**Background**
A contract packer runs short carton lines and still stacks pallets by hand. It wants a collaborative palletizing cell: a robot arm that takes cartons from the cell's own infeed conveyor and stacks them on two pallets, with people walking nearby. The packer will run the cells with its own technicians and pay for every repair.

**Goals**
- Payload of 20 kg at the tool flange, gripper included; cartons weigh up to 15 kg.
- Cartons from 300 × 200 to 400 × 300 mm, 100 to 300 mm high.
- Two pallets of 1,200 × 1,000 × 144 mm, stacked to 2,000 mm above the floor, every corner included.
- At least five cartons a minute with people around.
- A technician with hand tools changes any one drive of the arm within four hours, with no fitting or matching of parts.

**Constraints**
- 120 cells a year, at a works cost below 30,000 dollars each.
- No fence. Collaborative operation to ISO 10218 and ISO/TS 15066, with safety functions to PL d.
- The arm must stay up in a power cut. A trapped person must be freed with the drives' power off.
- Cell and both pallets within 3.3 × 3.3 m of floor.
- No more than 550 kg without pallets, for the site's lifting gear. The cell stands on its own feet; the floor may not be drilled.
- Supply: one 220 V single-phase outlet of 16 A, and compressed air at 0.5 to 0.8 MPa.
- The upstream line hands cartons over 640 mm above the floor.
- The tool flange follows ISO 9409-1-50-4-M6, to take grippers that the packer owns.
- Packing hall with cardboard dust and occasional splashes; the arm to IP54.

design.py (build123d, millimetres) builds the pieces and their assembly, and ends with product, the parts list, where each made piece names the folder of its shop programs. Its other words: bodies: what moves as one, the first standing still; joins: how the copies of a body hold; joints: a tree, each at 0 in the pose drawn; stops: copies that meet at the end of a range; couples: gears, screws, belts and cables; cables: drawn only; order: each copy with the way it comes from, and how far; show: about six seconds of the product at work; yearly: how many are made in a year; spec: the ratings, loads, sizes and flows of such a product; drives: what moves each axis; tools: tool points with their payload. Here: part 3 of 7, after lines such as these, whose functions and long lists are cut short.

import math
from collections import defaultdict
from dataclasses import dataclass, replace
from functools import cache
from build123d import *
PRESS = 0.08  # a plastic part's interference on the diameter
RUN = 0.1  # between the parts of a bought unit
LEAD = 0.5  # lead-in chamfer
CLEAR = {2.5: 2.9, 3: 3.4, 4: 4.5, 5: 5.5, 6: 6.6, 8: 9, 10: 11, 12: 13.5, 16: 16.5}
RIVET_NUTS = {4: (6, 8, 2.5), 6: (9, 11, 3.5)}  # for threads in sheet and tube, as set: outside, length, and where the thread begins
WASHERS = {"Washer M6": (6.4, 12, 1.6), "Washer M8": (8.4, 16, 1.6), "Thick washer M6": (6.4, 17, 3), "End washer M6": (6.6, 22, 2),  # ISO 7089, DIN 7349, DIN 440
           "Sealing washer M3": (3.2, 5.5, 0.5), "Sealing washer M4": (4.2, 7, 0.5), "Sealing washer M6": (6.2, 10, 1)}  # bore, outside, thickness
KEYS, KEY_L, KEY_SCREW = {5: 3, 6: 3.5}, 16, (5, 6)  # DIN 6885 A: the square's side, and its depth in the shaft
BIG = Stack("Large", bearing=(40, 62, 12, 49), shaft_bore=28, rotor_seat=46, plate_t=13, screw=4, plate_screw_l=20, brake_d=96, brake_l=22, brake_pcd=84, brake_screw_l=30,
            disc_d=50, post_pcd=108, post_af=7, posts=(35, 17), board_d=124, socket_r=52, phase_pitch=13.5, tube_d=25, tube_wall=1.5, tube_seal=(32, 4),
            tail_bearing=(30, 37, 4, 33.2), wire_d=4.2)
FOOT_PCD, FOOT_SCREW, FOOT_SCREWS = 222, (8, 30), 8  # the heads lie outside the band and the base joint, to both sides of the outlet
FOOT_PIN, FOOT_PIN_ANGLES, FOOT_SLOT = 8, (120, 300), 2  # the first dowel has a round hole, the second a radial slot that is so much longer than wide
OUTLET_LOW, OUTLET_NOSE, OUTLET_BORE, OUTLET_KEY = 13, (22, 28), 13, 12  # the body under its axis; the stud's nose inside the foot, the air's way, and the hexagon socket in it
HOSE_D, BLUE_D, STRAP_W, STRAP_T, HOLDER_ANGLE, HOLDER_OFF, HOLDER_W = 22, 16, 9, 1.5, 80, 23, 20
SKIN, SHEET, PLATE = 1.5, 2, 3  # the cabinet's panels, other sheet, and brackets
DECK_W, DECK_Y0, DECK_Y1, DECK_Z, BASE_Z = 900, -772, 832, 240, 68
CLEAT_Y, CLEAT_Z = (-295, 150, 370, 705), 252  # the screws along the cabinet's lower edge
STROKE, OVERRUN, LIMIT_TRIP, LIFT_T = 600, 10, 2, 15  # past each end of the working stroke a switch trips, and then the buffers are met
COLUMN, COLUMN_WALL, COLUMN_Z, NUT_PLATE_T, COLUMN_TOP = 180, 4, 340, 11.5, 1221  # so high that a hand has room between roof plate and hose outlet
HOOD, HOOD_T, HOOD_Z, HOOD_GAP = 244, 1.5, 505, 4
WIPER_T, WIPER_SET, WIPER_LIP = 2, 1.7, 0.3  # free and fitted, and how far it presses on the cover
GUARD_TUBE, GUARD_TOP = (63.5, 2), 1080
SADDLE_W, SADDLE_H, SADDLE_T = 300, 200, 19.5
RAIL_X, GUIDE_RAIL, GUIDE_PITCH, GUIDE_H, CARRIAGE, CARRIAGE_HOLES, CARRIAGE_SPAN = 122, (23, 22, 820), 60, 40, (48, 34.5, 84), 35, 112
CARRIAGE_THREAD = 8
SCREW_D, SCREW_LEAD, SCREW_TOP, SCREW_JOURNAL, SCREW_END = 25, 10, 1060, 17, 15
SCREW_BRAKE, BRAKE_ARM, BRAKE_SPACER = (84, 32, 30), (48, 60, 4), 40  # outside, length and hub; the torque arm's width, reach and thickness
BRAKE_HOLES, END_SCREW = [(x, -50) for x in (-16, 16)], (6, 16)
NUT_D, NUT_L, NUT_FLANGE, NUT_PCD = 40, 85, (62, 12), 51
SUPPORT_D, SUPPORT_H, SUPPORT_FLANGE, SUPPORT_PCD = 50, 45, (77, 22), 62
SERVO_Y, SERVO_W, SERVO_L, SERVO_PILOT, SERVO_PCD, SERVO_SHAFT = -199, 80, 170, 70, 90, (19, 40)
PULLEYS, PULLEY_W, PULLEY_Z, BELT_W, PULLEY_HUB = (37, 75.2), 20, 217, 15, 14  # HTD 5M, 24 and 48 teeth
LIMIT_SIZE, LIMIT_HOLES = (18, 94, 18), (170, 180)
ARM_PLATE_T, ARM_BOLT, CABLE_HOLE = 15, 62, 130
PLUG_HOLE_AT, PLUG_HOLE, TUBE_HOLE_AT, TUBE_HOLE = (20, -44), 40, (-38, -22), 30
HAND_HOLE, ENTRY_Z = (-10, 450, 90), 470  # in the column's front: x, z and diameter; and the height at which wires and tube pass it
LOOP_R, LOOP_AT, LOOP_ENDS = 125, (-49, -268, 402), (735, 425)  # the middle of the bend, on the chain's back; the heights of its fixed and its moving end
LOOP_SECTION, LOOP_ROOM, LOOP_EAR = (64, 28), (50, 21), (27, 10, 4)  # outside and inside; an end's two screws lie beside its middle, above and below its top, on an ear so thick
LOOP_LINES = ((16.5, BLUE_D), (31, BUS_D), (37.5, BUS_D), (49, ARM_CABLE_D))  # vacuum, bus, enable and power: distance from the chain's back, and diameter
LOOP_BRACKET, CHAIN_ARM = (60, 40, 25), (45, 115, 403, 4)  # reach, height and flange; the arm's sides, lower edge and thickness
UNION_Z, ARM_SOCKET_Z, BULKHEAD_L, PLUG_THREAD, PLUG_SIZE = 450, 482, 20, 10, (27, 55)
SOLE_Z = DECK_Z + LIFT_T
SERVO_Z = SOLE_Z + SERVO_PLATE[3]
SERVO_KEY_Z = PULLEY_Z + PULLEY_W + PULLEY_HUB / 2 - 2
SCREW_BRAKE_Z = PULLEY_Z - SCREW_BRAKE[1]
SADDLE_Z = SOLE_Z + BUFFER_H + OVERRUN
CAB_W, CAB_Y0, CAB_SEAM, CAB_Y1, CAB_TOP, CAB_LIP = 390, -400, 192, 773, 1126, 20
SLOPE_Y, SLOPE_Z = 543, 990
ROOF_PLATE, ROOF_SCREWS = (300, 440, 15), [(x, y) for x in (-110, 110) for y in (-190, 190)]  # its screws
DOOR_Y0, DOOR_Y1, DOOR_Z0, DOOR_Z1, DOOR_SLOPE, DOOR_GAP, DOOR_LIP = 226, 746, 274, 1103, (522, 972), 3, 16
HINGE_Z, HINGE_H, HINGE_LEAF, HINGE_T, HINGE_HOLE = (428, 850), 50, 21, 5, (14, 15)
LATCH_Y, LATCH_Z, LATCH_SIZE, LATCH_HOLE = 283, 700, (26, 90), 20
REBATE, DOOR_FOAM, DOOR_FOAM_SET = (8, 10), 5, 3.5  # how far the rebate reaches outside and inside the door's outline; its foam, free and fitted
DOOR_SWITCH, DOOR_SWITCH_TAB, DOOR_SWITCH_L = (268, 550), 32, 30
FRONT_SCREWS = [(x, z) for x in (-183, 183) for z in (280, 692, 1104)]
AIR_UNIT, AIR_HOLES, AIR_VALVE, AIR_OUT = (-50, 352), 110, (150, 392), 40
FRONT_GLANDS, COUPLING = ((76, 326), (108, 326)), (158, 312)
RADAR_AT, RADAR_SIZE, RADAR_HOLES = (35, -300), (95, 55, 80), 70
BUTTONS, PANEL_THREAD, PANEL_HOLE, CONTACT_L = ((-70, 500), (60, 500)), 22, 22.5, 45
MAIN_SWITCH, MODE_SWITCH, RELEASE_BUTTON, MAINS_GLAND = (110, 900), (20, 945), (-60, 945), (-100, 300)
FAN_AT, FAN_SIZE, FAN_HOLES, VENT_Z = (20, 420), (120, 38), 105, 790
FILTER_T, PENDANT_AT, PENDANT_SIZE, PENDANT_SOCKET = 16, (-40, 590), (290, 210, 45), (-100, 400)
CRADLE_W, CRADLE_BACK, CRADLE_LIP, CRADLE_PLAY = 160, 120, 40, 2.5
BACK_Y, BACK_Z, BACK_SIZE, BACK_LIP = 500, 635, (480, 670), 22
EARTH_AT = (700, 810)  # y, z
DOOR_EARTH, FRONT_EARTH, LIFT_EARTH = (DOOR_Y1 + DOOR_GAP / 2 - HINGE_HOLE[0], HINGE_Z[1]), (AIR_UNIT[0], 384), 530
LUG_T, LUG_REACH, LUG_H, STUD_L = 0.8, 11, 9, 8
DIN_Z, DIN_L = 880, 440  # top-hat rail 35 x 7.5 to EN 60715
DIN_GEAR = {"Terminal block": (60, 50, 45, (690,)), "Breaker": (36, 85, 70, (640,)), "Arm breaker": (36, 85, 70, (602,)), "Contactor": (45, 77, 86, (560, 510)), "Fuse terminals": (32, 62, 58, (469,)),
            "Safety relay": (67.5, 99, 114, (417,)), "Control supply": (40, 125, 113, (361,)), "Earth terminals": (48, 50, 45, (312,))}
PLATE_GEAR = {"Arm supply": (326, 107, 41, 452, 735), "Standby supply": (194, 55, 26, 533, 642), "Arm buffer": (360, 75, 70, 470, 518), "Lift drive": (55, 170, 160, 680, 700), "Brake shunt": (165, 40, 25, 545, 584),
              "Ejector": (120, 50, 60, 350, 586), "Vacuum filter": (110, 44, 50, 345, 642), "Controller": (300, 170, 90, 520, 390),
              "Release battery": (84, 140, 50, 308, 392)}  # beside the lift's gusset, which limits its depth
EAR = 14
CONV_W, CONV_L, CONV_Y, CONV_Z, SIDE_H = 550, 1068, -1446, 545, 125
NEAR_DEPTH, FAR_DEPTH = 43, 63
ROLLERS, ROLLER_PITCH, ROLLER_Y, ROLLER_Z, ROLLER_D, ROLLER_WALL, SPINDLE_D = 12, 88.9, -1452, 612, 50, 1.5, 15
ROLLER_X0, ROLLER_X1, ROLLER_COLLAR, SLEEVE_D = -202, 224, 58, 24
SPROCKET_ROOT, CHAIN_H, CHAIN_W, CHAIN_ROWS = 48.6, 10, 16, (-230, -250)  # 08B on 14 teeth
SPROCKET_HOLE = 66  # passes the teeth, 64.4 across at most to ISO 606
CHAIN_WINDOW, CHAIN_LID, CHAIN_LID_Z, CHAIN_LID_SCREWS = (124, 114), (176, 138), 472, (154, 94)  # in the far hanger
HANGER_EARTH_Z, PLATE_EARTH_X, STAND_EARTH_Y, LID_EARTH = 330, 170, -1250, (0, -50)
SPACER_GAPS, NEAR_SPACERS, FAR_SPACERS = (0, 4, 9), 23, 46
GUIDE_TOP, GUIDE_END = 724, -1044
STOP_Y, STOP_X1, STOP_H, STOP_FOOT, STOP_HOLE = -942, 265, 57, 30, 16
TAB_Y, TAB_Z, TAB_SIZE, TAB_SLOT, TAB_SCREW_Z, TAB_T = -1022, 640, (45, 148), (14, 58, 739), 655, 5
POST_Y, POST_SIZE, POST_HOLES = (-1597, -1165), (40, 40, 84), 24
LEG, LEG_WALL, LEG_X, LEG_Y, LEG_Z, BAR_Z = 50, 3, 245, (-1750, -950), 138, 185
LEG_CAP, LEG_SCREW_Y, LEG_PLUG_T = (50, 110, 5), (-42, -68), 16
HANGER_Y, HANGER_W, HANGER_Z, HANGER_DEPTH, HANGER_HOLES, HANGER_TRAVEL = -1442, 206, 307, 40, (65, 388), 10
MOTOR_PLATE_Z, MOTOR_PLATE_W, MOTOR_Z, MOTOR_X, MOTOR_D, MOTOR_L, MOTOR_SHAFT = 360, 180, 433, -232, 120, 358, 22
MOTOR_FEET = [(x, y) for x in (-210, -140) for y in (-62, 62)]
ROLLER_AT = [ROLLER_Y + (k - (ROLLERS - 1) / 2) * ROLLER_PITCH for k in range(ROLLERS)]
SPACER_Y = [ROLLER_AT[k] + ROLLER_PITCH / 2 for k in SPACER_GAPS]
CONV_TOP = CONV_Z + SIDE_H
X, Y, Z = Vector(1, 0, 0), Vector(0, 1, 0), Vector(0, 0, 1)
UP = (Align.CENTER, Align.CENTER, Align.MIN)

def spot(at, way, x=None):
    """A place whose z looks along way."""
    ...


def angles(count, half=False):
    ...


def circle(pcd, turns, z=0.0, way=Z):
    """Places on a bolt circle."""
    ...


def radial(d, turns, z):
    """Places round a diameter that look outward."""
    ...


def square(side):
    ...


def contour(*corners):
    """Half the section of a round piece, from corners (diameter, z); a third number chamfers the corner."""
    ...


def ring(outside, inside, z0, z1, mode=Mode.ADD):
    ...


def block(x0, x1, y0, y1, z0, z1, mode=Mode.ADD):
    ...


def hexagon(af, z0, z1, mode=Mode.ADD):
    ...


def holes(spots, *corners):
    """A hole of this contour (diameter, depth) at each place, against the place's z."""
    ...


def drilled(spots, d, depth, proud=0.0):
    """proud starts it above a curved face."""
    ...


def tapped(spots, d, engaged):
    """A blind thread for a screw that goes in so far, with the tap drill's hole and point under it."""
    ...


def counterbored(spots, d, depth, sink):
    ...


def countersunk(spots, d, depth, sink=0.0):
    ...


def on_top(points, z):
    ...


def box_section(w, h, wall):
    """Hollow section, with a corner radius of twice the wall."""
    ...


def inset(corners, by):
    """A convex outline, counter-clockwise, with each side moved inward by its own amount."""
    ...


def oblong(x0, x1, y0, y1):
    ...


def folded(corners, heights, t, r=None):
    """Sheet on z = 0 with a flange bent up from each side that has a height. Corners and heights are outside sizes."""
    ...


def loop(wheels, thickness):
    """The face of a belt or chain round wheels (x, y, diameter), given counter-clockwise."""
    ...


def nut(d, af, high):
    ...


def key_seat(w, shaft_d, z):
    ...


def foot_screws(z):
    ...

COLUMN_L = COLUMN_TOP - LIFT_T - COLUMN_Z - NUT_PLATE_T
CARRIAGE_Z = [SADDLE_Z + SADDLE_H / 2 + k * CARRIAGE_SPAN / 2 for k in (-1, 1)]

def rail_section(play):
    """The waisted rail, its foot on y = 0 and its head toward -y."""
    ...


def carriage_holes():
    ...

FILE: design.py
def make_carriage():
    w, h, length = CARRIAGE
    with BuildPart() as carriage:
        block(-w / 2, w / 2, -GUIDE_H, h - GUIDE_H, -length / 2, length / 2)
        extrude(rail_section(RUN / 2), length, both=True, mode=Mode.SUBTRACT)
        drilled(carriage_holes(), 6, CARRIAGE_THREAD)
    return carriage.part


WIRE_PITCH = BIG.wire_d + 0.4
LOOP_X = (LOOP_AT[0] - LOOP_R, LOOP_AT[0] + LOOP_R)


def make_cable_entry():
    """A split rubber plug that shuts the hand hole, and grips the arm's tube and its three wires; its lower lip is left out"""
    x, z, d = HAND_HOLE
    with BuildPart() as plug:
        revolve(contour((0, -7), (d + 0.4, -7, 1), (d + 0.4, 0), (d + 8, 0), (d + 8, 3, 1), (0, 3)), Axis.Z)
        with BuildSketch():
            with Locations((TUBE_HOLE_AT[0] - x, ENTRY_Z - z)):
                Circle(BLUE_D / 2)
            with Locations((PLUG_HOLE_AT[0] - x, ENTRY_Z - z)):
                SlotCenterToCenter(2 * WIRE_PITCH, BIG.wire_d)
        extrude(amount=10, both=True, mode=Mode.SUBTRACT)
    return plug.part


def loop_screws(end):
    """x and z of the screws at the chain's fixed (0) or moving (1) end."""
    return [(LOOP_X[end] + LOOP_EAR[0], LOOP_ENDS[end] + k * LOOP_EAR[1]) for k in (-1, 1)]


def loop_band(high):
    with BuildSketch() as band:
        Circle(LOOP_R + high / 2)
        Circle(LOOP_R - high / 2, mode=Mode.SUBTRACT)
        Rectangle(3 * LOOP_R, 2 * LOOP_R, align=(Align.CENTER, Align.MIN), mode=Mode.SUBTRACT)
        for side, top in zip((-1, 1), (LOOP_ENDS[0], LOOP_ENDS[1] - OVERRUN)):
            with Locations((side * LOOP_R, 0)):
                Rectangle(high, top - LOOP_AT[2], align=(Align.CENTER, Align.MIN))
    return band.sketch


def loop_ear(end, play=0.0):
    """An end bracket's ear, beside the chain's last link."""
    (x0, _, z0), (off, up, t) = LOOP_AT, LOOP_EAR
    x, top = LOOP_X[end] - x0, LOOP_ENDS[end] - z0
    block(x + LOOP_SECTION[1] / 2 + play, x + off + 9, top - 2 * up, top + 2 * up, 0, t)
    drilled(on_top([(a - x0, b - z0) for a, b in loop_screws(end)], t), CLEAR[4], t)


def make_energy_chain():
    """About the middle of its bend, with its back on z = 0."""
    (wide, high), (room_w, room_h) = LOOP_SECTION, LOOP_ROOM
    with BuildPart() as chain:
        extrude(loop_band(high), wide, dir=Z)
        extrude(Pos(0, 0, (wide - room_w) / 2) * loop_band(room_h), room_w, dir=Z, mode=Mode.SUBTRACT)
        loop_ear(0)
    return chain.part


def make_energy_chain_end():
    """The moving end's bracket, on which the last link is pinned."""
    x = LOOP_R + LOOP_SECTION[1] / 2 + RUN
    with BuildPart() as end:
        loop_ear(1, RUN)
        block(x, x + LOOP_EAR[2], 3, LOOP_ENDS[1] - LOOP_AT[2], 0, LOOP_SECTION[0])
    return end.part


def make_loop_bracket():
    """Holds the energy chain's fixed end; x = 0 lies on the cabinet's left wall."""
    reach, high, flange = LOOP_BRACKET
    with BuildPart() as bracket:
        add(folded(oblong(0, reach, -high / 2, high / 2), (0, 0, 0, flange), PLATE))
        fillet(edges().filter_by(Axis.Z).group_by(Axis.X)[-1], 5)
        drilled(on_top([(x + CAB_W / 2 - SKIN, z - LOOP_ENDS[0]) for x, z in loop_screws(0)], PLATE), RIVET_NUTS[4][0], PLATE)
    return bracket.part


def make_chain_arm():
    """Reaches out from under the column's cover, and carries the chain's moving end, the arm's socket and the vacuum union. Its y runs down from the cover."""
    x0, x1, low, t = CHAIN_ARM
    with BuildPart() as part:
        add(folded(oblong(x0, x1, 0, HOOD_Z - low), (-COLUMN / 2 - LOOP_AT[1], 0, 0, 0), t))
        fillet(edges().filter_by(Axis.Z).group_by(Axis.Y)[-1], 6)
        drilled(on_top([(x, HOOD_Z - z) for x, z in loop_screws(1)], t), RIVET_NUTS[4][0], t)
        drilled(on_top([(LOOP_X[1], HOOD_Z - z) for z in (UNION_Z, ARM_SOCKET_Z)], t), PANEL_HOLE, t)
    return part.part


def bulkhead():
    revolve(contour((0, -BULKHEAD_L), (PANEL_THREAD, -BULKHEAD_L, LEAD), (PANEL_THREAD, 0), (0, 0)), Axis.Z)


SOCKET_SIDE, UNION_DROP, TUBE_SEAT = 28, 22, 13


def make_arm_socket():
    """Angled; arm cable, bus and enable lead come up out of the chain into its underside."""
    with BuildPart() as socket:
        Box(SOCKET_SIDE, SOCKET_SIDE, LOOP_SECTION[0] - 5, align=UP)
        fillet(edges().filter_by(Axis.Z), 3)
        bulkhead()
    return socket.part


def make_arm_plug():
    """On the end of the arm's wires; it is keyed, and its coupling ring turns by hand. Ring and body are drawn as one"""
    d, length = PLUG_SIZE
    with BuildPart() as plug:
        revolve(contour((0, PLUG_THREAD), (PANEL_THREAD, PLUG_THREAD), (PANEL_THREAD, 0), (d, 0, LEAD), (d, 20, LEAD), (d - 3, 20), (d - 3, length, 3), (0, length)), Axis.Z)
    return plug.part


def make_vacuum_union():
    """A bulkhead elbow, into both ends of which a tube is pushed."""
    off, d = LOOP_LINES[0][0], BLUE_D + 6
    with BuildPart() as union:
        block(-d / 2 - 2, d / 2 + 2, -UNION_DROP, d / 2 + 2, 0, off + d / 2)
        fillet(edges().filter_by(Axis.Y).group_by(Axis.Z)[-1], 8)
        bulkhead()
        for mouth, way, deep in ((spot((0, 0, -BULKHEAD_L), -Z), OUTLET_BORE, BULKHEAD_L + off), (spot((0, -UNION_DROP, off), -Y), OUTLET_BORE + 1, UNION_DROP + 8)):
            holes([mouth], (BLUE_D + 0.2, 0), (BLUE_D + 0.2, TUBE_SEAT), (way, TUBE_SEAT), (way, deep), (0, deep))
    return union.part


def make_column():
    x, z, d = HAND_HOLE
    with BuildPart() as column:
        extrude(box_section(COLUMN, COLUMN, COLUMN_WALL), COLUMN_L)
        drilled([spot((x, -COLUMN / 2, z - COLUMN_Z - NUT_PLATE_T), -Y)], d, COLUMN_WALL)
    return column.part


def make_screw_guard():
    """Shuts the screw in, so that the lines, which are tied to it, can't touch the thread."""
    d, wall = GUARD_TUBE
    with BuildPart() as guard:
        ring(d, d - 2 * wall, 0, GUARD_TOP - COLUMN_Z - NUT_PLATE_T)
    return guard.part


def make_column_cover():
    """One of two halves."""
    with BuildPart() as cover:
        add(folded(oblong(-HOOD / 2, HOOD / 2, 0, COLUMN_TOP - HOOD_Z), (0, HOOD / 2, 0, HOOD / 2), HOOD_T))
    return cover.part


def make_cover_frame():
    """Holds the cover off the column at each end; its round corners vent the room between them."""
    with BuildPart() as frame:
        with BuildSketch():
            RectangleRounded(HOOD - 2 * HOOD_T, HOOD - 2 * HOOD_T, 12)
            RectangleRounded(COLUMN + 0.4, COLUMN + 0.4, 2 * COLUMN_WALL, mode=Mode.SUBTRACT)
        extrude(amount=PLATE)
    return frame.part


def saddle_holes():
    return [(s * RAIL_X + x, z + dz - SADDLE_Z) for s in (-1, 1) for z in CARRIAGE_Z for x, dz in square(CARRIAGE_HOLES)]


def make_saddle():
    """The carriages lie on its ground face, z = 0."""
    with BuildPart() as saddle:
        with BuildSketch():
            RectangleRounded(SADDLE_W, SADDLE_H, 3, align=(Align.CENTER, Align.MIN))
        extrude(amount=SADDLE_T)
        drilled(on_top(saddle_holes(), SADDLE_T), CLEAR[6], SADDLE_T)
    return saddle.part


def column_plate(t, hole):
    with BuildSketch() as plate:
        RectangleRounded(COLUMN, COLUMN, 2 * COLUMN_WALL)
        Circle(hole / 2, mode=Mode.SUBTRACT)
    extrude(plate.sketch, t)


def make_nut_plate():
    """The nut lies on its underside, which is ground square to the saddle."""
    with BuildPart() as plate:
        column_plate(NUT_PLATE_T, NUT_D + 0.5)
        drilled(circle(NUT_PCD, angles(4, True), NUT_PLATE_T), 6, NUT_PLATE_T)
    return plate.part


def make_head_plate():
    with BuildPart() as plate:
        column_plate(LIFT_T, CABLE_HOLE)
        drilled(on_top(square(2 * ARM_BOLT), LIFT_T), 12, LIFT_T)
    return plate.part


def make_arm_plate():
    t = ARM_PLATE_T
    with BuildPart() as plate:
        with BuildSketch():
            RectangleRounded(HOOD, HOOD, 2 * HOOD_T)
            with Locations(TUBE_HOLE_AT):
                Circle(TUBE_HOLE / 2, mode=Mode.SUBTRACT)
            with Locations(PLUG_HOLE_AT):
                Circle(PLUG_HOLE / 2, mode=Mode.SUBTRACT)
        extrude(amount=t)
        countersunk(on_top(square(2 * ARM_BOLT), t), 12, t, 0.3)
        drilled(foot_screws(t), FOOT_SCREW[0], t)
        drilled(circle(FOOT_PCD, FOOT_PIN_ANGLES, t), FOOT_PIN, t)
    return plate.part


def make_ball_screw():
    """With its end machined for the support unit, the pulley and the brake; z = 0 is the sole plate's top."""
    low, below = SCREW_BRAKE_Z + 1 - SOLE_Z, PULLEY_Z + PULLEY_W - SOLE_Z
    with BuildPart() as screw:
        revolve(contour((0, low), (SCREW_END, low, LEAD), (SCREW_END, below), (SCREW_JOURNAL, below), (SCREW_JOURNAL, SUPPORT_H), (SCREW_D, SUPPORT_H),
                        (SCREW_D, SCREW_TOP - SOLE_Z, 1), (0, SCREW_TOP - SOLE_Z)), Axis.Z)
        for z in (PULLEY_Z + PULLEY_W / 2, SCREW_BRAKE_Z + SCREW_BRAKE[1] / 2):
            key_seat(5, SCREW_END, z - SOLE_Z)
        drilled([spot((0, 0, low), -Z)], END_SCREW[0], END_SCREW[1])
    return screw.part


def make_screw_brake():
    """Spring-applied, on the screw itself, so that it holds the column if belt or pulley fails. Its torque arm lies inside the belt's loop, and the belt slips off over it."""
    (d, length, hub), (w, reach, t), top = SCREW_BRAKE, BRAKE_ARM, DECK_Z - BRAKE_SPACER - SCREW_BRAKE_Z
    with BuildPart() as brake:
        block(-w / 2, w / 2, -reach, -d / 4, top - t, top)
        ring(d, hub + RUN, 1, length - 3)
        ring(d - 20 + RUN, 0, 18 - RUN / 2, 22 + RUN / 2, Mode.SUBTRACT)
        drilled(on_top(BRAKE_HOLES, top), CLEAR[6], t)
    return brake.part


def make_screw_brake_hub():
    d, length, hub = SCREW_BRAKE
    with BuildPart() as part:
        ring(hub, SCREW_END + 0.02, 0, length)
        ring(d - 20, hub - 1, 18, 22)
        keyway(SCREW_END, 5, length)
    return part.part


def make_ball_nut():
    d, t = NUT_FLANGE
    with BuildPart() as part:
        revolve(contour((SCREW_D + RUN, -t), (d, -t), (d, 0), (NUT_D, 0), (NUT_D, NUT_L - t, 1), (SCREW_D + RUN, NUT_L - t)), Axis.Z)
        drilled(circle(NUT_PCD, angles(4, True)), CLEAR[6], t)
    return part.part


def make_support_housing():
    """Fixed support unit with two angular-contact bearings."""
    d, t = SUPPORT_FLANGE
    with BuildPart() as part:
        revolve(contour((28 + RUN, 0), (d, 0), (d, t), (SUPPORT_D, t), (SUPPORT_D, SUPPORT_H - 1), (28 + RUN, SUPPORT_H - 1)), Axis.Z)
        ring(34 + RUN, 0, 10 - RUN / 2, 34 + RUN / 2, Mode.SUBTRACT)
        counterbored(circle(SUPPORT_PCD, angles(4, True), t), 6, t, 7)
    return part.part


def make_support_sleeve():
    with BuildPart() as part:
        ring(28, SCREW_JOURNAL, -12, SUPPORT_H)
        ring(34, SCREW_JOURNAL, 10, 34)
    return part.part


def make_servo():
    with BuildPart() as servo:
        with BuildSketch():
            RectangleRounded(SERVO_W, SERVO_W, 6)
        extrude(amount=SERVO_L)
        with Locations(*circle(SERVO_PCD + 12, angles(4, True), 8)):
            Cylinder(13, SERVO_L, align=UP, mode=Mode.SUBTRACT)
        ring(SERVO_PILOT, 0, -3, 0)
        block(-15, 15, -SERVO_W / 2 - 14, -SERVO_W / 2, SERVO_L - 70, SERVO_L - 10)
        drilled(circle(SERVO_PCD, angles(4, True), 8), CLEAR[6], 8)
        drilled([spot((0, 0, -3), -Z)], SERVO_SHAFT[0] + RUN, 63)
        ring(30 + RUN, 0, 10 - RUN / 2, 50 + RUN / 2, Mode.SUBTRACT)
    return servo.part

def make_servo_shaft():
    d, length = SERVO_SHAFT
    with BuildPart() as shaft:
        revolve(contour((0, -length), (d, -length, LEAD), (d, 10), (30, 10), (30, 50), (0, 50)), Axis.Z)
        key_seat(6, d, SERVO_KEY_Z - SERVO_Z)
        drilled([spot((0, 0, -length), -Z)], END_SCREW[0], END_SCREW[1])
    return shaft.part


def keyway(bore, key, width):
    block(0, bore / 2 + key - KEYS[key] + 0.3, -key / 2 - 0.01, key / 2 + 0.01, 0, width, Mode.SUBTRACT)


def pulley(d, bore, key, width=PULLEY_W, screw_z=PULLEY_W / 2, recess=0):
    """With a keyway, and a set screw over it; teeth and flanges are left out"""
    with BuildPart() as part:
        ring(d, bore + 0.02, 0, width)
        keyway(bore, key, width)
        if recess:
            ring(WASHERS["End washer M6"][1] + 1, 0, 0, recess, Mode.SUBTRACT)
        drilled(radial(d, [0], screw_z), KEY_SCREW[0], d / 2, 1)
    return part.part


def make_servo_pulley():
    return pulley(PULLEYS[0], SERVO_SHAFT[0], 6, PULLEY_W + PULLEY_HUB, SERVO_KEY_Z - PULLEY_Z, SERVO_Z - SERVO_SHAFT[1] - PULLEY_Z)


def make_screw_pulley():
    return pulley(PULLEYS[1], SCREW_END, 5)


def make_lift_belt():
    with BuildPart() as belt:
        extrude(loop([(0, SERVO_Y, PULLEYS[0]), (0, 0, PULLEYS[1])], 2), BELT_W, dir=Z)
    return belt.part


def make_limit_switch():
    """Inductive; its tip looks sideways at the saddle's edge."""
    w, length, h = LIMIT_SIZE
    with BuildPart() as switch:
        block(0, w, LIMIT_HOLES[1] + 6 - length, LIMIT_HOLES[1] + 6, -h / 2, h / 2)
        drilled([spot((w, y, 0), X) for y in LIMIT_HOLES], CLEAR[4], w)
    return switch.part


# ================================================================ cabinet
# The side panels lie in y and z, seen from their inside; hand is 1 on the left, -1 on the door's side.
SIDE_TOP = CAB_TOP - SKIN
ROOF = [(CAB_Y0 + SKIN, CAB_TOP), (SLOPE_Y, CAB_TOP), (CAB_Y1, SLOPE_Z), (CAB_Y1, DECK_Z)]
REAR_SIDE = [(p.X, p.Y) for p in inset([(CAB_SEAM, DECK_Z), *ROOF[:0:-1], (CAB_SEAM, CAB_TOP)], (0, SKIN, SKIN, SKIN, 0))]
DOOR = [(DOOR_Y0, DOOR_Z0), (DOOR_Y1, DOOR_Z0), (DOOR_Y1, DOOR_SLOPE[1]), (DOOR_SLOPE[0], DOOR_Z1), (DOOR_Y0, DOOR_Z1)]
HINGE_Y = DOOR_Y1 + DOOR_GAP / 2
SLOPE_MID = (Vector(0, SLOPE_Y, CAB_TOP) + Vector(0, CAB_Y1, SLOPE_Z)) / 2
SLOPE_OUT = Vector(0, CAB_TOP - SLOPE_Z, CAB_Y1 - SLOPE_Y).normalized()
TONGUE_Z, TONGUE_T = DOOR_LIP + DOOR_FOAM_SET + SKIN, 4


def handed(corners, hand):
    return corners if hand > 0 else [(-y, z) for y, z in corners[1::-1] + corners[:1:-1]]


def lift_side(hand):
    with BuildPart() as side:
        add(folded(handed(oblong(CAB_Y0 + SKIN, CAB_SEAM, DECK_Z, SIDE_TOP), hand), (0, CAB_LIP, CAB_LIP, CAB_LIP), SKIN))
        drilled(on_top([(hand * y, CLEAT_Z) for y in CLEAT_Y if y < CAB_SEAM], SKIN), CLEAR[6], SKIN)
        drilled([spot((hand * (CAB_Y0 + SKIN), z, CAB_W / 2 - x), -X * hand) for x, z in FRONT_SCREWS if x > 0], RIVET_NUTS[4][0], SKIN)
    return side.part


def make_left_side():
    return lift_side(1)


def make_right_side():
    return lift_side(-1)


def rear_side(hand):
    add(folded(handed(REAR_SIDE, hand), (0, 0, 0, 0, CAB_LIP) if hand > 0 else (0, CAB_LIP, 0, 0, 0), SKIN))
    fillet([e for e in edges().filter_by(Axis.Z) if e.center().Y > SLOPE_Z - 5 and abs(e.center().X) > SLOPE_Y - 5], SKIN + 0.5)
    drilled(on_top([(hand * y, CLEAT_Z) for y in CLEAT_Y if y > CAB_SEAM], SKIN), CLEAR[6], SKIN)


def make_rear_side():
    with BuildPart() as side:
        rear_side(1)
    return side.part


def hinge_holes(side):
    return [(HINGE_Y + side * HINGE_HOLE[0], z + dz * HINGE_HOLE[1]) for z in HINGE_Z for dz in (-1, 1)]


def make_door_frame():
    with BuildPart() as side:
        rear_side(-1)
        with BuildSketch():
            Polygon(*inset(handed(DOOR, -1), [-DOOR_GAP] * len(DOOR)), align=None)
            fillet(vertices(), 4)
        extrude(amount=SKIN, mode=Mode.SUBTRACT)
        drilled(on_top([(-y, z) for y, z in hinge_holes(1)], SKIN), RIVET_NUTS[4][0], SKIN)
    return side.part


def make_door():
    with BuildPart() as door:
        add(folded(handed(DOOR, -1), [DOOR_LIP] * len(DOOR), SKIN))
        drilled(on_top([(-y, z) for y, z in hinge_holes(-1)], SKIN), RIVET_NUTS[4][0], SKIN)
        drilled(on_top([(-DOOR_EARTH[0], DOOR_EARTH[1])], SKIN), 4, SKIN)
        drilled(on_top([(-LATCH_Y, LATCH_Z)], SKIN), LATCH_HOLE + 0.5, SKIN)
    return door.part


def door_outline(grow):
    return [(p.X, p.Y) for p in inset(DOOR, [-grow] * len(DOOR))]


def make_door_catch():
    """A rebate all round behind the door. It carries the gasket and the door's switch, and the latch's tongue turns behind it."""
    (outside, inside), (y, z) = REBATE, DOOR_SWITCH
    with BuildPart() as catch:
        add(folded(door_outline(outside), [TONGUE_Z - SKIN] * len(DOOR), SKIN))
        with BuildSketch():
            Polygon(*door_outline(-inside), align=None)
            with Locations((y + DOOR_SWITCH_TAB / 2, z)):
                Rectangle(y, DOOR_SWITCH_TAB, align=(Align.MAX, Align.CENTER), mode=Mode.SUBTRACT)
            fillet(vertices(), 5)
        extrude(amount=SKIN, mode=Mode.SUBTRACT)
        drilled(on_top([DOOR_SWITCH], SKIN), CLEAR[16], SKIN)
    return catch.part


def make_door_gasket():
    """The edge of the door's flange presses into it."""
    with BuildPart() as gasket:
        with BuildSketch():
            Polygon(*door_outline(DOOR_GAP - 1), align=None)
            fillet(vertices(), 3)
            Polygon(*door_outline(-REBATE[1]), align=None, mode=Mode.SUBTRACT)
        extrude(amount=DOOR_FOAM)
    return gasket.part


def make_door_switch():
    """Its face lies 3 from the shut door."""
    nose = TONGUE_Z - 2 * SKIN - 3
    with BuildPart() as switch:
        revolve(contour((0, -DOOR_SWITCH_L), (16, -DOOR_SWITCH_L), (16, 0), (22, 0), (22, nose, 1), (0, nose)), Axis.Z)
    return switch.part


def back_spot(x, z):
    return spot((x, CAB_Y1, z), Y)


def fan_screws(level):
    return [back_spot(FAN_AT[0] + x, level + z) for x, z in square(FAN_HOLES)]


def radar_holes():
    return [(RADAR_AT[0] + x * RADAR_HOLES / 2, RADAR_AT[1]) for x in (-1, 1)]


def make_roof():
    """Top, slope and back in one strip."""
    inner = inset([(ROOF[0][0], DECK_Z), *ROOF[::-1]], (0, SKIN, SKIN, SKIN, 0))[1:]
    with BuildPart() as roof:
        with BuildSketch(Plane.YZ):
            with BuildLine():
                FilletPolyline(*ROOF, radius=2 * SKIN)
                FilletPolyline(*inner, radius=SKIN)
                Line(ROOF[0], inner[-1])
                Line(ROOF[-1], inner[0])
            make_face()
        extrude(amount=CAB_W / 2, both=True)
        with BuildSketch(Plane.XY.offset(CAB_TOP)):
            RectangleRounded(HOOD + 2 * HOOD_GAP, HOOD + 2 * HOOD_GAP, 2 * HOOD_T + HOOD_GAP)
        extrude(amount=-SKIN, mode=Mode.SUBTRACT)
        # The fan blows in through a filter low on the back, so that air leaves at every joint and dust stays out; a second filter lies behind the upper slots
        with BuildSketch(Plane.XZ.offset(-CAB_Y1)):
            with Locations(FAN_AT, (FAN_AT[0], VENT_Z)), GridLocations(1, 11, 1, 9):
                SlotOverall(90, 6)
        extrude(amount=SKIN, mode=Mode.SUBTRACT)
        drilled(on_top(BUTTONS, CAB_TOP) + [spot(SLOPE_MID, SLOPE_OUT)] + [back_spot(*at) for at in (MAIN_SWITCH, MODE_SWITCH, RELEASE_BUTTON, PENDANT_SOCKET)], PANEL_HOLE, SKIN)
        drilled(on_top(radar_holes(), CAB_TOP), RIVET_NUTS[4][0], SKIN)
        drilled(on_top([RADAR_AT], CAB_TOP), 14, SKIN)
        drilled([back_spot(*MAINS_GLAND)], CLEAR[16], SKIN)
        drilled(fan_screws(FAN_AT[1]) + fan_screws(VENT_Z) + on_top(ROOF_SCREWS, CAB_TOP), CLEAR[4], SKIN)
    return roof.part


def make_roof_plate():
    """Stays on the roof; the column's cover rises through it."""
    w, length, t = ROOF_PLATE
    with BuildPart() as plate:
        with BuildSketch():
            RectangleRounded(w, length, 20)
            RectangleRounded(HOOD + 2 * HOOD_GAP, HOOD + 2 * HOOD_GAP, 2 * HOOD_T + HOOD_GAP, mode=Mode.SUBTRACT)
        extrude(amount=t)
        tapped([spot((x, y, 0), -Z) for x, y in ROOF_SCREWS], 4, 8)
    return plate.part


def make_roof_wiper():
    """Clamped under the roof plate; its inner edge wipes the column's cover."""
    with BuildPart() as wiper:
        with BuildSketch():
            RectangleRounded(*ROOF_PLATE[:2], 20)
            RectangleRounded(HOOD - 2 * WIPER_LIP, HOOD - 2 * WIPER_LIP, 2 * HOOD_T - WIPER_LIP, mode=Mode.SUBTRACT)
        extrude(amount=WIPER_T)
        drilled(on_top(ROOF_SCREWS, WIPER_T), CLEAR[4], WIPER_T)
    return wiper.part


def air_holes():
    return [(AIR_UNIT[0] + x * AIR_HOLES / 2, AIR_UNIT[1] + 36) for x in (-1, 1)]


def make_front_panel():
    with BuildPart() as panel:
        block(-CAB_W / 2, CAB_W / 2, DECK_Z + 1, CAB_TOP, 0, SKIN)
        fillet(edges().filter_by(Axis.Z), 2)
        drilled(on_top(FRONT_SCREWS, SKIN), CLEAR[4], SKIN)
        drilled(on_top(air_holes(), SKIN), RIVET_NUTS[4][0], SKIN)
        drilled(on_top([FRONT_EARTH], SKIN), 4, SKIN)
        drilled(on_top([AIR_VALVE, *FRONT_GLANDS, COUPLING], SKIN), CLEAR[16], SKIN)
    return panel.part


def ears(name):
    """The two screws of a unit on the backplate, from its middle."""
    w, h = PLATE_GEAR[name][:2]
    return [(k * (w + EAR) / 2, 0) if w > h else (0, k * (h + EAR) / 2) for k in (-1, 1)]


DIN_SCREWS = (-200, 0, 200)


def make_backplate():
    """Its x is the cabinet's -y; z = 0 is the face that carries the switchgear."""
    w, h = BACK_SIZE
    with BuildPart() as plate:
        add(folded(oblong(-w / 2, w / 2, -h / 2, h / 2), (BACK_LIP, 0, BACK_LIP, 0), SHEET))
        spots = [(BACK_Y - y - dy, z + dz - BACK_Z) for name, (*_, y, z) in PLATE_GEAR.items() for dy, dz in ears(name)]
        drilled(on_top(spots + [(-y, DIN_Z - BACK_Z) for y in DIN_SCREWS], SHEET), RIVET_NUTS[4][0], SHEET)
        drilled(on_top([(BACK_Y - EARTH_AT[0], EARTH_AT[1] - BACK_Z)], SHEET), 4, SHEET)
    return plate.part


def make_mounting_rail():
    side = [(13.5, 0), (13.5, 6.5), (17.5, 6.5), (17.5, 7.5), (12.5, 7.5), (12.5, 1)]
    with BuildPart() as rail:
        with BuildSketch(Plane.YZ):
            Polygon(*side, *[(-y, z) for y, z in side[::-1]], align=None)
        extrude(amount=DIN_L / 2, both=True)
        drilled(on_top([(x, 0) for x in DIN_SCREWS], 1), CLEAR[4], 1)
    return rail.part


def make_earth_stud():
    """Self-clinching; its head lies flush at z = 0."""
    with BuildPart() as stud:
        revolve(contour((0, 0), (4, 0), (4, STUD_L, 0.48), (0, STUD_L)), Axis.Z)
    return stud.part


def make_earth_lock_washer():
    """DIN 6798 A 4.3, pressed flat; its teeth are left out"""
    with BuildPart() as washer:
        ring(8, 4.3, 0, LUG_T)
    return washer.part


def make_earth_lug():
    """A ring terminal with its crimp barrel bent up"""
    with BuildPart() as lug:
        with BuildSketch():
            with Locations((LUG_REACH / 2, 0)):
                SlotCenterToCenter(LUG_REACH, 8)
            Circle(4.3 / 2, mode=Mode.SUBTRACT)
        extrude(amount=LUG_T)
        with Locations((LUG_REACH, 0)):
            Cylinder(2.8, LUG_H, align=UP)
    return lug.part


def din_unit(name):
    """Switchgear that hooks over the top-hat rail."""
    w, h, deep, _ = DIN_GEAR[name]
    with BuildPart() as unit:
        block(-w / 2, w / 2, -h / 2, h / 2, 4.5, 0.7 * deep)
        block(-w / 2, w / 2, -h / 4, h / 4, 0.7 * deep, deep)
        block(-w, w, -16.9, 16.9, 0, 7.5, Mode.SUBTRACT)
        block(-w, w, -17.5, 17.5, 6.5, 7.5, Mode.SUBTRACT)
    return unit.part


def plate_unit(name):
    """Its own brackets are drawn as two ears"""
    w, h, deep, *_ = PLATE_GEAR[name]
    with BuildPart() as unit:
        Box(w, h, deep, align=UP)
        fillet(edges().filter_by(Axis.Z), 3)
        Box(*((w + 2 * EAR, h - 10) if w > h else (w - 10, h + 2 * EAR)), 2, align=UP)
        drilled(on_top(ears(name), 2), CLEAR[4], 2)
    return unit.part


def make_fan():
    side, deep = FAN_SIZE
    with BuildPart() as fan:
        with BuildSketch():
            RectangleRounded(side, side, 6)
            Circle(side / 2 - 3, mode=Mode.SUBTRACT)
            Rectangle(side - 2, 6)
            Rectangle(6, side - 2)
            Circle(24)
        extrude(amount=deep)
        drilled([spot((x, y, 0), -Z) for x, y in square(FAN_HOLES)], 4, 12)
    return fan.part


def filter_frame(hole, deep):
    """A frame with a mat that pulls out upward; the mat is left out"""
    side = FAN_SIZE[0]
    with BuildPart() as frame:
        with BuildSketch():
            RectangleRounded(side, side, 6)
            RectangleRounded(side - 26, side - 22, 6, mode=Mode.SUBTRACT)
        extrude(amount=FILTER_T)
        drilled([spot((x, y, 0), -Z) for x, y in square(FAN_HOLES)], hole, deep)
    return frame.part


def make_inlet_filter():
    return filter_frame(CLEAR[4], FILTER_T)


def make_outlet_filter():
    return filter_frame(4, 12)


def make_pendant_cradle():
    """On the cabinet's back, y = 0; the pendant stands in it."""
    with BuildPart() as cradle:
        add(folded(oblong(-CRADLE_W / 2, CRADLE_W / 2, 0, PENDANT_SIZE[2] + 2 * (SHEET + CRADLE_PLAY)), (CRADLE_BACK, 0, CRADLE_LIP, 0), SHEET))
    return cradle.part


def make_pendant():
    """Touch screen, with a stop button on top and an enabling switch at the side."""
    w, h, deep = PENDANT_SIZE
    with BuildPart() as pendant:
        with BuildSketch():
            RectangleRounded(w, h, 18)
        extrude(amount=deep)
        fillet(edges().group_by(Axis.Z)[-1], 5)
        block(-123, 123, -82, 82, deep - 1, deep, Mode.SUBTRACT)
        with Locations(spot((w / 2 - 45, h / 2, deep / 2), Y)):
            Cylinder(15, 16, align=UP)
        block(w / 2, w / 2 + 3, -30, 30, 12, 30)
    return pendant.part


def panel_head(*shape, contacts=True):
    """An operator for a 22.5 hole (IEC 60947-5-1), with this contour above the panel; its contacts lie in its barrel, or in a block behind it."""
    back = ((0, -SHEET - CONTACT_L), (20, -SHEET - CONTACT_L, 1), (20, -14)) if contacts else ((0, -14),)
    revolve(contour(*back, (PANEL_THREAD, -14), (PANEL_THREAD, 0), *shape), Axis.Z)


def make_push_button():
    with BuildPart() as button:
        panel_head((30, 0), (30, 12, 2), (24, 12), (24, 16, 1), (0, 16))
    return button.part


def make_stop_button():
    with BuildPart() as button:
        panel_head((30, 0), (30, 10), (22, 10), (22, 18), (40, 18), (40, 28, 4), (0, 28))
    return button.part


def make_main_switch():
    with BuildPart() as switch:
        panel_head((56, 0), (56, 10, 2), (0, 10), contacts=False)
        block(-5, 5, -24, 24, 10, 30)
    return switch.part


def keyhole(z):
    """A lock's cylinder in a face at this height."""
    ring(15, 13, z - 0.5, z, Mode.SUBTRACT)
    block(-0.8, 0.8, -4.5, 4.5, z - 4, z, Mode.SUBTRACT)


def make_mode_switch():
    """Its key comes out in each position."""
    with BuildPart() as switch:
        panel_head((30, 0), (30, 16, 2), (0, 16))
        keyhole(16)
    return switch.part


def make_release_button():
    """It lies sunk in a collar, so that nothing presses it by chance."""
    with BuildPart() as button:
        panel_head((32, 0), (32, 20, 1), (26, 20), (26, 12), (0, 12))
    return button.part


def make_pendant_socket():
    with BuildPart() as socket:
        panel_head((30, 0), (30, 6), (24, 6), (24, 20, 1), (0, 20), contacts=False)
    return socket.part


def make_selector():
    with BuildPart() as switch:
        panel_head((30, 0), (30, 14, 2), (0, 14))
        block(-3, 3, -12, 12, 14, 26)
    return switch.part


def make_lamp():
    with BuildPart() as lamp:
        panel_head((29, 0), (29, 6), (24, 12), (0, 13))
    return lamp.part


def make_panel_nut():
    return nut(PANEL_THREAD, 27, 5)


def make_contact_block():
    """Screws onto the main switch's barrel from behind the panel."""
    with BuildPart() as part:
        Cylinder(15, 14, align=UP)
        block(-14, 14, -14, 14, 14, CONTACT_L)
        drilled([spot((0, 0, 0), -Z)], PANEL_THREAD, 13.5)
    return part.part


def make_radar():
    w, deep, h = RADAR_SIZE
    with BuildPart() as radar:
        Box(w, deep, h, align=UP)
        fillet(edges().filter_by(Axis.Z), 8)
        for z in (38, 52, 66):
            block(-w / 2 + 10, w / 2 - 10, -deep / 2, -deep / 2 + 2, z, z + 4, Mode.SUBTRACT)
        for x in (-1, 1):
            drilled([spot((x * w / 2, -10, 52), X * x)], 12, 1.5)
            block(x * (w / 2 - 1), x * w / 2, -deep / 2 + 9, deep / 2 - 9, 64, 66, Mode.SUBTRACT)
        counterbored(on_top([(x * RADAR_HOLES / 2, 0) for x in (-1, 1)], h), 4, h, h - 20)
    return radar.part


def make_air_unit():
    """Filter-regulator with gauge and a mist separator on their bracket; z stands off the panel, y is up."""
    with BuildPart() as unit:
        block(-AIR_HOLES / 2 - 8, AIR_HOLES / 2 + 8, 10, 44, 0, 2)
        block(-52, 52, -16, 18, 2, AIR_OUT + 22)
        for x, top, bottom in ((-27, 66, 86), (27, 54, 56)):
            with Locations(spot((x, 18, AIR_OUT), Y)):
                Cylinder(16, top - 18, align=UP)
            with Locations(spot((x, -16, AIR_OUT), -Y)):
                Cylinder(19, bottom - 30, align=UP)
                Cylinder(7, bottom - 16, align=UP)
        with Locations((-27, 0, AIR_OUT + 22)):
            Cylinder(21, 20, align=UP)
        with Locations(spot((0, 0, AIR_OUT), X)):
            Cylinder(10, 140)
        drilled(on_top([(x * AIR_HOLES / 2, 36) for x in (-1, 1)], 2), CLEAR[4], 2)
    return unit.part


def make_air_valve():
    """Angled shut-off valve with a bulkhead thread."""
    with BuildPart() as valve:
        revolve(contour((0, -12), (16, -12), (16, 0), (26, 0), (26, AIR_OUT + 16, 3), (0, AIR_OUT + 16)), Axis.Z)
        with Locations(spot((0, -18, AIR_OUT), Y)):
            Cylinder(17, 40, align=UP)
            Cylinder(7, 68, align=UP)
        with Locations(spot((0, -6, AIR_OUT), -X)):
            Cylinder(10, 40, align=UP)
    return valve.part


def make_air_coupling():
    with BuildPart() as coupling:
        revolve(contour((0, -12), (16, -12), (16, 0), (24, 0), (24, 30, 2), (14, 30), (14, 36), (0, 36)), Axis.Z)
        hexagon(25, 0, 8)
        drilled([spot((0, 0, 36), Z)], 7, 48)
    return coupling.part


def hinge_leaf(side):
    """About the pin, along z; the leaf lies on x = -HINGE_T and runs toward side. The frame's leaf has the pin and the outer knuckles."""
    third = HINGE_H / 6
    with BuildPart() as leaf:
        block(-HINGE_T, 0, 0, side * HINGE_LEAF, -HINGE_H / 2, HINGE_H / 2)
        Cylinder(HINGE_T + RUN, HINGE_H, mode=Mode.SUBTRACT)
        for z0, z1 in ((-HINGE_H / 2, -third - RUN), (third + RUN, HINGE_H / 2)) if side > 0 else ((-third, third),):
            ring(2 * HINGE_T - 0.2, 0, z0, z1)
            block(-HINGE_T, 0, 0, side * (HINGE_T + 1), z0, z1)
        Cylinder(2, HINGE_H) if side > 0 else Hole(2 + RUN / 2)
        countersunk([spot((0, side * HINGE_HOLE[0], z * HINGE_HOLE[1]), X) for z in (-1, 1)], 4, HINGE_T)
    return leaf.part


def make_frame_leaf():
    return hinge_leaf(1)


def make_door_leaf():
    return hinge_leaf(-1)


LATCH_SPINDLE, LATCH_SQUARE, LATCH_NIB = 12, 8, 30  # the nib is in degrees
TONGUE_RAMP = (5, 2)  # run and rise
SQUARE_Z = 0.5 - TONGUE_Z - TONGUE_T


def latch_sector(play, degrees, mode):
    """The handle's nib, or the recess in which it turns."""
    nib = contour((LATCH_SPINDLE - 1, 0.5 - play), (LATCH_HOLE + 2 * play, 0.5 - play), (LATCH_HOLE + 2 * play, 4), (LATCH_SPINDLE - 1, 4))
    revolve(nib.rotate(Axis.Z, -LATCH_NIB / 2), Axis.Z, degrees, mode=mode)


def make_latch_body():
    """Quarter-turn latch, which only its key frees; z stands off the door."""
    with BuildPart() as body:
        revolve(contour((LATCH_SPINDLE + RUN, -TONGUE_Z + RUN), (LATCH_HOLE, -TONGUE_Z + RUN), (LATCH_HOLE, 0), (LATCH_SIZE[0], 0), (LATCH_SIZE[0], 3), (LATCH_SPINDLE + RUN, 3)), Axis.Z)
        latch_sector(RUN, LATCH_NIB + 90, Mode.SUBTRACT)
    return body.part


def make_latch_handle():
    with BuildPart() as handle:
        with BuildSketch(Plane.XY.offset(3 + RUN)):
            RectangleRounded(LATCH_SIZE[0] - 2, LATCH_SIZE[1], 4)
        extrude(amount=7)
        ring(LATCH_SPINDLE, 0, -TONGUE_Z, 4)
        keyhole(10 + RUN)
        latch_sector(0, LATCH_NIB, Mode.ADD)
        with Locations((0, 0, SQUARE_Z)):
            Box(LATCH_SQUARE, LATCH_SQUARE, TONGUE_T, align=UP)
        drilled([spot((0, 0, SQUARE_Z), -Z)], 6, 12)
    return handle.part


def make_latch_tongue():
    """Its ramps, on both edges and the tip, draw the door into its gasket."""
    tip, (run, rise) = DOOR_Y0 + 1 - LATCH_Y, TONGUE_RAMP
    with BuildPart() as tongue:
        with BuildSketch(Plane.YZ.offset(9)):
            Polygon((-9, -TONGUE_T), (9, -TONGUE_T), (9, -rise), (9 - run, 0), (run - 9, 0), (-9, -rise), align=None)
        extrude(amount=tip - 9)
        with BuildSketch(Plane.XZ):
            Polygon((tip, -rise), (tip + run, 0), (tip, 0), align=None)
        extrude(amount=9, both=True, mode=Mode.SUBTRACT)
        Box(LATCH_SQUARE + RUN, LATCH_SQUARE + RUN, 2 * TONGUE_T, mode=Mode.SUBTRACT)
    return tongue.part


def make_latch_nut():
    return nut(LATCH_HOLE, 26, 5)


# ================================================================ conveyor
# The rails and what lies on them are drawn in y and z about the rails' middle, seen from their inside; hand is 1 for the far rail, -1 for the near one.
def along(y, z, hand):
    return hand * (y - CONV_Y), z - CONV_Z


def spacer_holes(hand):
    return [(y, ROLLER_Z + k * (FAR_SPACERS if hand > 0 else NEAR_SPACERS)) for y in SPACER_Y for k in (-1, 1)]


def leg_screws():
    return [y + dy for y in LEG_Y for dy in LEG_SCREW_Y]


def side_rail(hand, depth):
    add(folded(oblong(-CONV_L / 2, CONV_L / 2, 0, SIDE_H), [depth] * 4, PLATE, PLATE + 1))
    drilled(on_top([along(y, ROLLER_Z, hand) for y in ROLLER_AT], PLATE), CLEAR[8], PLATE)
    drilled(on_top([along(*p, hand) for p in spacer_holes(hand)], PLATE), CLEAR[6], PLATE)
    drilled(on_top([along(TAB_Y, TAB_SCREW_Z, hand)], PLATE), RIVET_NUTS[6][0], PLATE)
    drilled([spot((*along(y, CONV_Z, hand), CONV_W / 2 - LEG_X), -Y) for y in leg_screws()], RIVET_NUTS[6][0], PLATE)
    drilled([spot((*along(STOP_Y + STOP_HOLE, CONV_TOP, hand), CONV_W / 2 - LEG_X), Y)], RIVET_NUTS[6][0], PLATE)


def make_near_rail():
    with BuildPart() as rail:
        side_rail(-1, NEAR_DEPTH)
    return rail.part


def make_far_rail():
    """The chains run inside it."""
    with BuildPart() as rail:
        side_rail(1, FAR_DEPTH)
        (y0, _), (y1, _) = (along(ROLLER_Y + k * 82, 0, 1) for k in (-1, 1))
        block(y0, y1, 0, PLATE, CONV_W / 2 + CHAIN_ROWS[1] - CHAIN_W / 2 - 3, FAR_DEPTH, Mode.SUBTRACT)
        drilled([spot((*along(y + k * POST_HOLES / 2, CONV_TOP, 1), FAR_DEPTH / 2), Y) for y in POST_Y for k in (-1, 1)], RIVET_NUTS[4][0], PLATE)
    return rail.part


def inner_plate_holes(hand):
    drilled(on_top([along(y, ROLLER_Z, hand) for y in ROLLER_AT], PLATE), SPROCKET_HOLE if hand > 0 else ROLLER_COLLAR + 3, PLATE)
    drilled(on_top([along(*p, hand) for p in spacer_holes(hand)], PLATE), CLEAR[6], PLATE)


def make_chain_cover():
    with BuildPart() as cover:
        block(-CONV_L / 2, CONV_L / 2, 0, SIDE_H, 0, PLATE)
        fillet(edges().filter_by(Axis.Z), 6)
        inner_plate_holes(1)
    return cover.part


def make_side_guide():
    """Closes the near rail and stands above it; cartons run along it."""
    with BuildPart() as guide:
        block(-CONV_L / 2, CONV_L / 2, 0, SIDE_H, 0, PLATE)
        block(along(GUIDE_END, 0, -1)[0], CONV_L / 2, SIDE_H, GUIDE_TOP - CONV_Z, 0, PLATE)
        fillet(edges().filter_by(Axis.Z), 3)
        inner_plate_holes(-1)
    return guide.part


def make_end_stop():
    with BuildPart() as stop:
        add(folded(oblong(-CONV_W / 2, STOP_X1, 0, STOP_FOOT), (STOP_H, 0, 0, 0), PLATE))
        drilled(on_top([(x * LEG_X, STOP_HOLE) for x in (-1, 1)], PLATE), CLEAR[6], PLATE)
    return stop.part


def make_sensor_tab():
    with BuildPart() as tab:
        with BuildSketch():
            RectangleRounded(*TAB_SIZE, 3, align=(Align.CENTER, Align.MIN))
            with Locations((0, TAB_SLOT[2] - TAB_Z)):
                SlotOverall(TAB_SLOT[1], TAB_SLOT[0], rotation=90, mode=Mode.SUBTRACT)
        extrude(amount=TAB_T)
        drilled(on_top([(0, TAB_SCREW_Z - TAB_Z)], TAB_T), CLEAR[6], TAB_T)
    return tab.part


def make_carton_sensor():
    with BuildPart() as post:
        Box(*POST_SIZE, align=UP)
        fillet(edges().filter_by(Axis.Z), 3)
        counterbored(on_top([(0, k * POST_HOLES / 2) for k in (-1, 1)], POST_SIZE[2]), 4, POST_SIZE[2], POST_SIZE[2] - 20)
        drilled([spot((POST_SIZE[0] / 2, 0, 55), X)], 18, 1)
    return post.part


SPINDLE_L = CONV_W - 2 * PLATE


def make_roller_spindle():
    with BuildPart() as spindle:
        Cylinder(SPINDLE_D / 2, SPINDLE_L)
        tapped([spot((0, 0, k * SPINDLE_L / 2), Z * k) for k in (-1, 1)], 8, 16 - PLATE)
    return spindle.part


def make_roller_tube():
    with BuildPart() as tube:
        ring(ROLLER_D, ROLLER_D - 2 * ROLLER_WALL, ROLLER_X0, ROLLER_X1)
    return tube.part


def roller_end(reach, drive):
    """A bearing housing that is pressed into the tube's end at z = 0; the ribs of its spigot are drawn as a plain seat"""
    with BuildPart() as end:
        revolve(contour((SLEEVE_D + RUN, -20), (ROLLER_D - 2 * ROLLER_WALL + PRESS, -20, 1), (ROLLER_D - 2 * ROLLER_WALL + PRESS, 0), (ROLLER_COLLAR, 0, 1), (ROLLER_COLLAR, 12), (SLEEVE_D + RUN, 12)), Axis.Z)
        if drive:
            ring(SPROCKET_ROOT, SLEEVE_D + RUN, 12, reach - 10)
        ring(SLEEVE_D + 6 + RUN, 0, -10 - RUN / 2, RUN / 2, Mode.SUBTRACT)
    return end.part


def roller_sleeve(reach):
    """The bearing's inner ring with its spacer, which reaches the rail."""
    with BuildPart() as sleeve:
        ring(SLEEVE_D, SPINDLE_D + 0.1, -20, reach)
        ring(SLEEVE_D + 6, SLEEVE_D - 1, -10, 0)
    return sleeve.part


def make_bearing_cup():
    return roller_end(SPINDLE_L / 2 - ROLLER_X1, False)


def make_cup_sleeve():
    return roller_sleeve(SPINDLE_L / 2 - ROLLER_X1)


def make_sprocket_head():
    """Two rows of teeth, drawn at their root"""
    return roller_end(SPINDLE_L / 2 + ROLLER_X0, True)


def make_head_sleeve():
    return roller_sleeve(SPINDLE_L / 2 + ROLLER_X0)


def chain(wheels):
    """Drawn as a plain band"""
    with BuildPart() as part:
        extrude(loop([(y, z, SPROCKET_ROOT) for y, z in wheels], CHAIN_H), CHAIN_W / 2, both=True)
    return part.part


def make_roller_chain():
    return chain([(0, 0), (ROLLER_PITCH, 0)])


def make_drive_chain():
    return chain([(0, MOTOR_Z - ROLLER_Z), (ROLLER_PITCH / 2, 0), (-ROLLER_PITCH / 2, 0)])


def make_gearmotor():
    """Foot-mounted helical gearmotor; its shaft points to -x from the origin."""
    drop = MOTOR_Z - MOTOR_PLATE_Z
    with BuildPart() as motor:
        block(0, 115, -50, 50, -drop, 58)
        fillet(edges().filter_by(Axis.X).group_by(Axis.Z)[-1], 35)
        block(8, 108, -74, 74, -drop, 10 - drop)
        with Locations(spot((115, 0, 0), X)):
            Cylinder(MOTOR_D / 2 - 6, MOTOR_L - 115, align=UP)
        with Locations(spot((MOTOR_L - 85, 0, 0), X)):
            Cylinder(MOTOR_D / 2 + 3, 85, align=UP)
        fillet(edges().sort_by(Axis.X)[-1], 14)
        with BuildSketch(Plane.YZ.offset(135)):
            with PolarLocations(MOTOR_D / 2 - 4, 20):
                Rectangle(10, 3)
        extrude(amount=MOTOR_L - 220)
        block(170, 240, -32, 32, 40, 88)
        drilled([spot((x - MOTOR_X, y, 10 - drop), Z) for x, y in MOTOR_FEET], CLEAR[6], 10)
        holes([spot((0, 0, 0), -X)], (MOTOR_SHAFT + RUN, 0), (MOTOR_SHAFT + RUN, 10 - RUN / 2), (34 + RUN, 10 - RUN / 2), (34 + RUN, 50 + RUN / 2), (0, 50 + RUN / 2))
    return motor.part


def make_gearmotor_shaft():
    with BuildPart() as shaft:
        revolve(contour((0, -28), (MOTOR_SHAFT, -28, LEAD), (MOTOR_SHAFT, 10), (34, 10), (34, 50), (0, 50)), Axis.Z)
        key_seat(6, MOTOR_SHAFT, CHAIN_ROWS[1] - MOTOR_X)
    return shaft.part


def make_motor_sprocket():
    return pulley(SPROCKET_ROOT, MOTOR_SHAFT, 6)


def hanger():
    """Carries the motor plate, which is let down in the slots to tension the chain."""
    add(folded(oblong(-HANGER_W / 2, HANGER_W / 2, HANGER_Z - CONV_Z, 0), (0, HANGER_DEPTH, 0, HANGER_DEPTH), PLATE))
    with BuildSketch() as slots:
        with Locations(*[(k * HANGER_HOLES[0], HANGER_HOLES[1] - CONV_Z) for k in (-1, 1)]):
            SlotCenterToCenter(HANGER_TRAVEL, CLEAR[6], rotation=90)
    extrude(slots.sketch, PLATE, mode=Mode.SUBTRACT)
    drilled(on_top([(0, HANGER_EARTH_Z - CONV_Z)], PLATE), 4, PLATE)


def make_near_hanger():
    with BuildPart() as part:
        hanger()
    return part.part


def chain_lid_holes():
    return [(x * CHAIN_LID_SCREWS[0] / 2, CHAIN_LID_Z - CONV_Z + y * CHAIN_LID_SCREWS[1] / 2) for x in (-1, 1) for y in (-1, 1)]


def make_far_hanger():
    """Through its window the drive chain is laid, linked, gauged and oiled."""
    with BuildPart() as part:
        hanger()
        with BuildSketch():
            with Locations((0, CHAIN_LID_Z - CONV_Z)):
                RectangleRounded(*CHAIN_WINDOW, 10)
        extrude(amount=PLATE, mode=Mode.SUBTRACT)
        drilled(on_top(chain_lid_holes(), PLATE), RIVET_NUTS[4][0], PLATE)
    return part.part


def make_chain_lid():
    with BuildPart() as lid:
        with BuildSketch():
            with Locations((0, CHAIN_LID_Z - CONV_Z)):
                RectangleRounded(*CHAIN_LID, 6)
        extrude(amount=SHEET)
        drilled(on_top(chain_lid_holes(), SHEET), CLEAR[4], SHEET)
    return lid.part
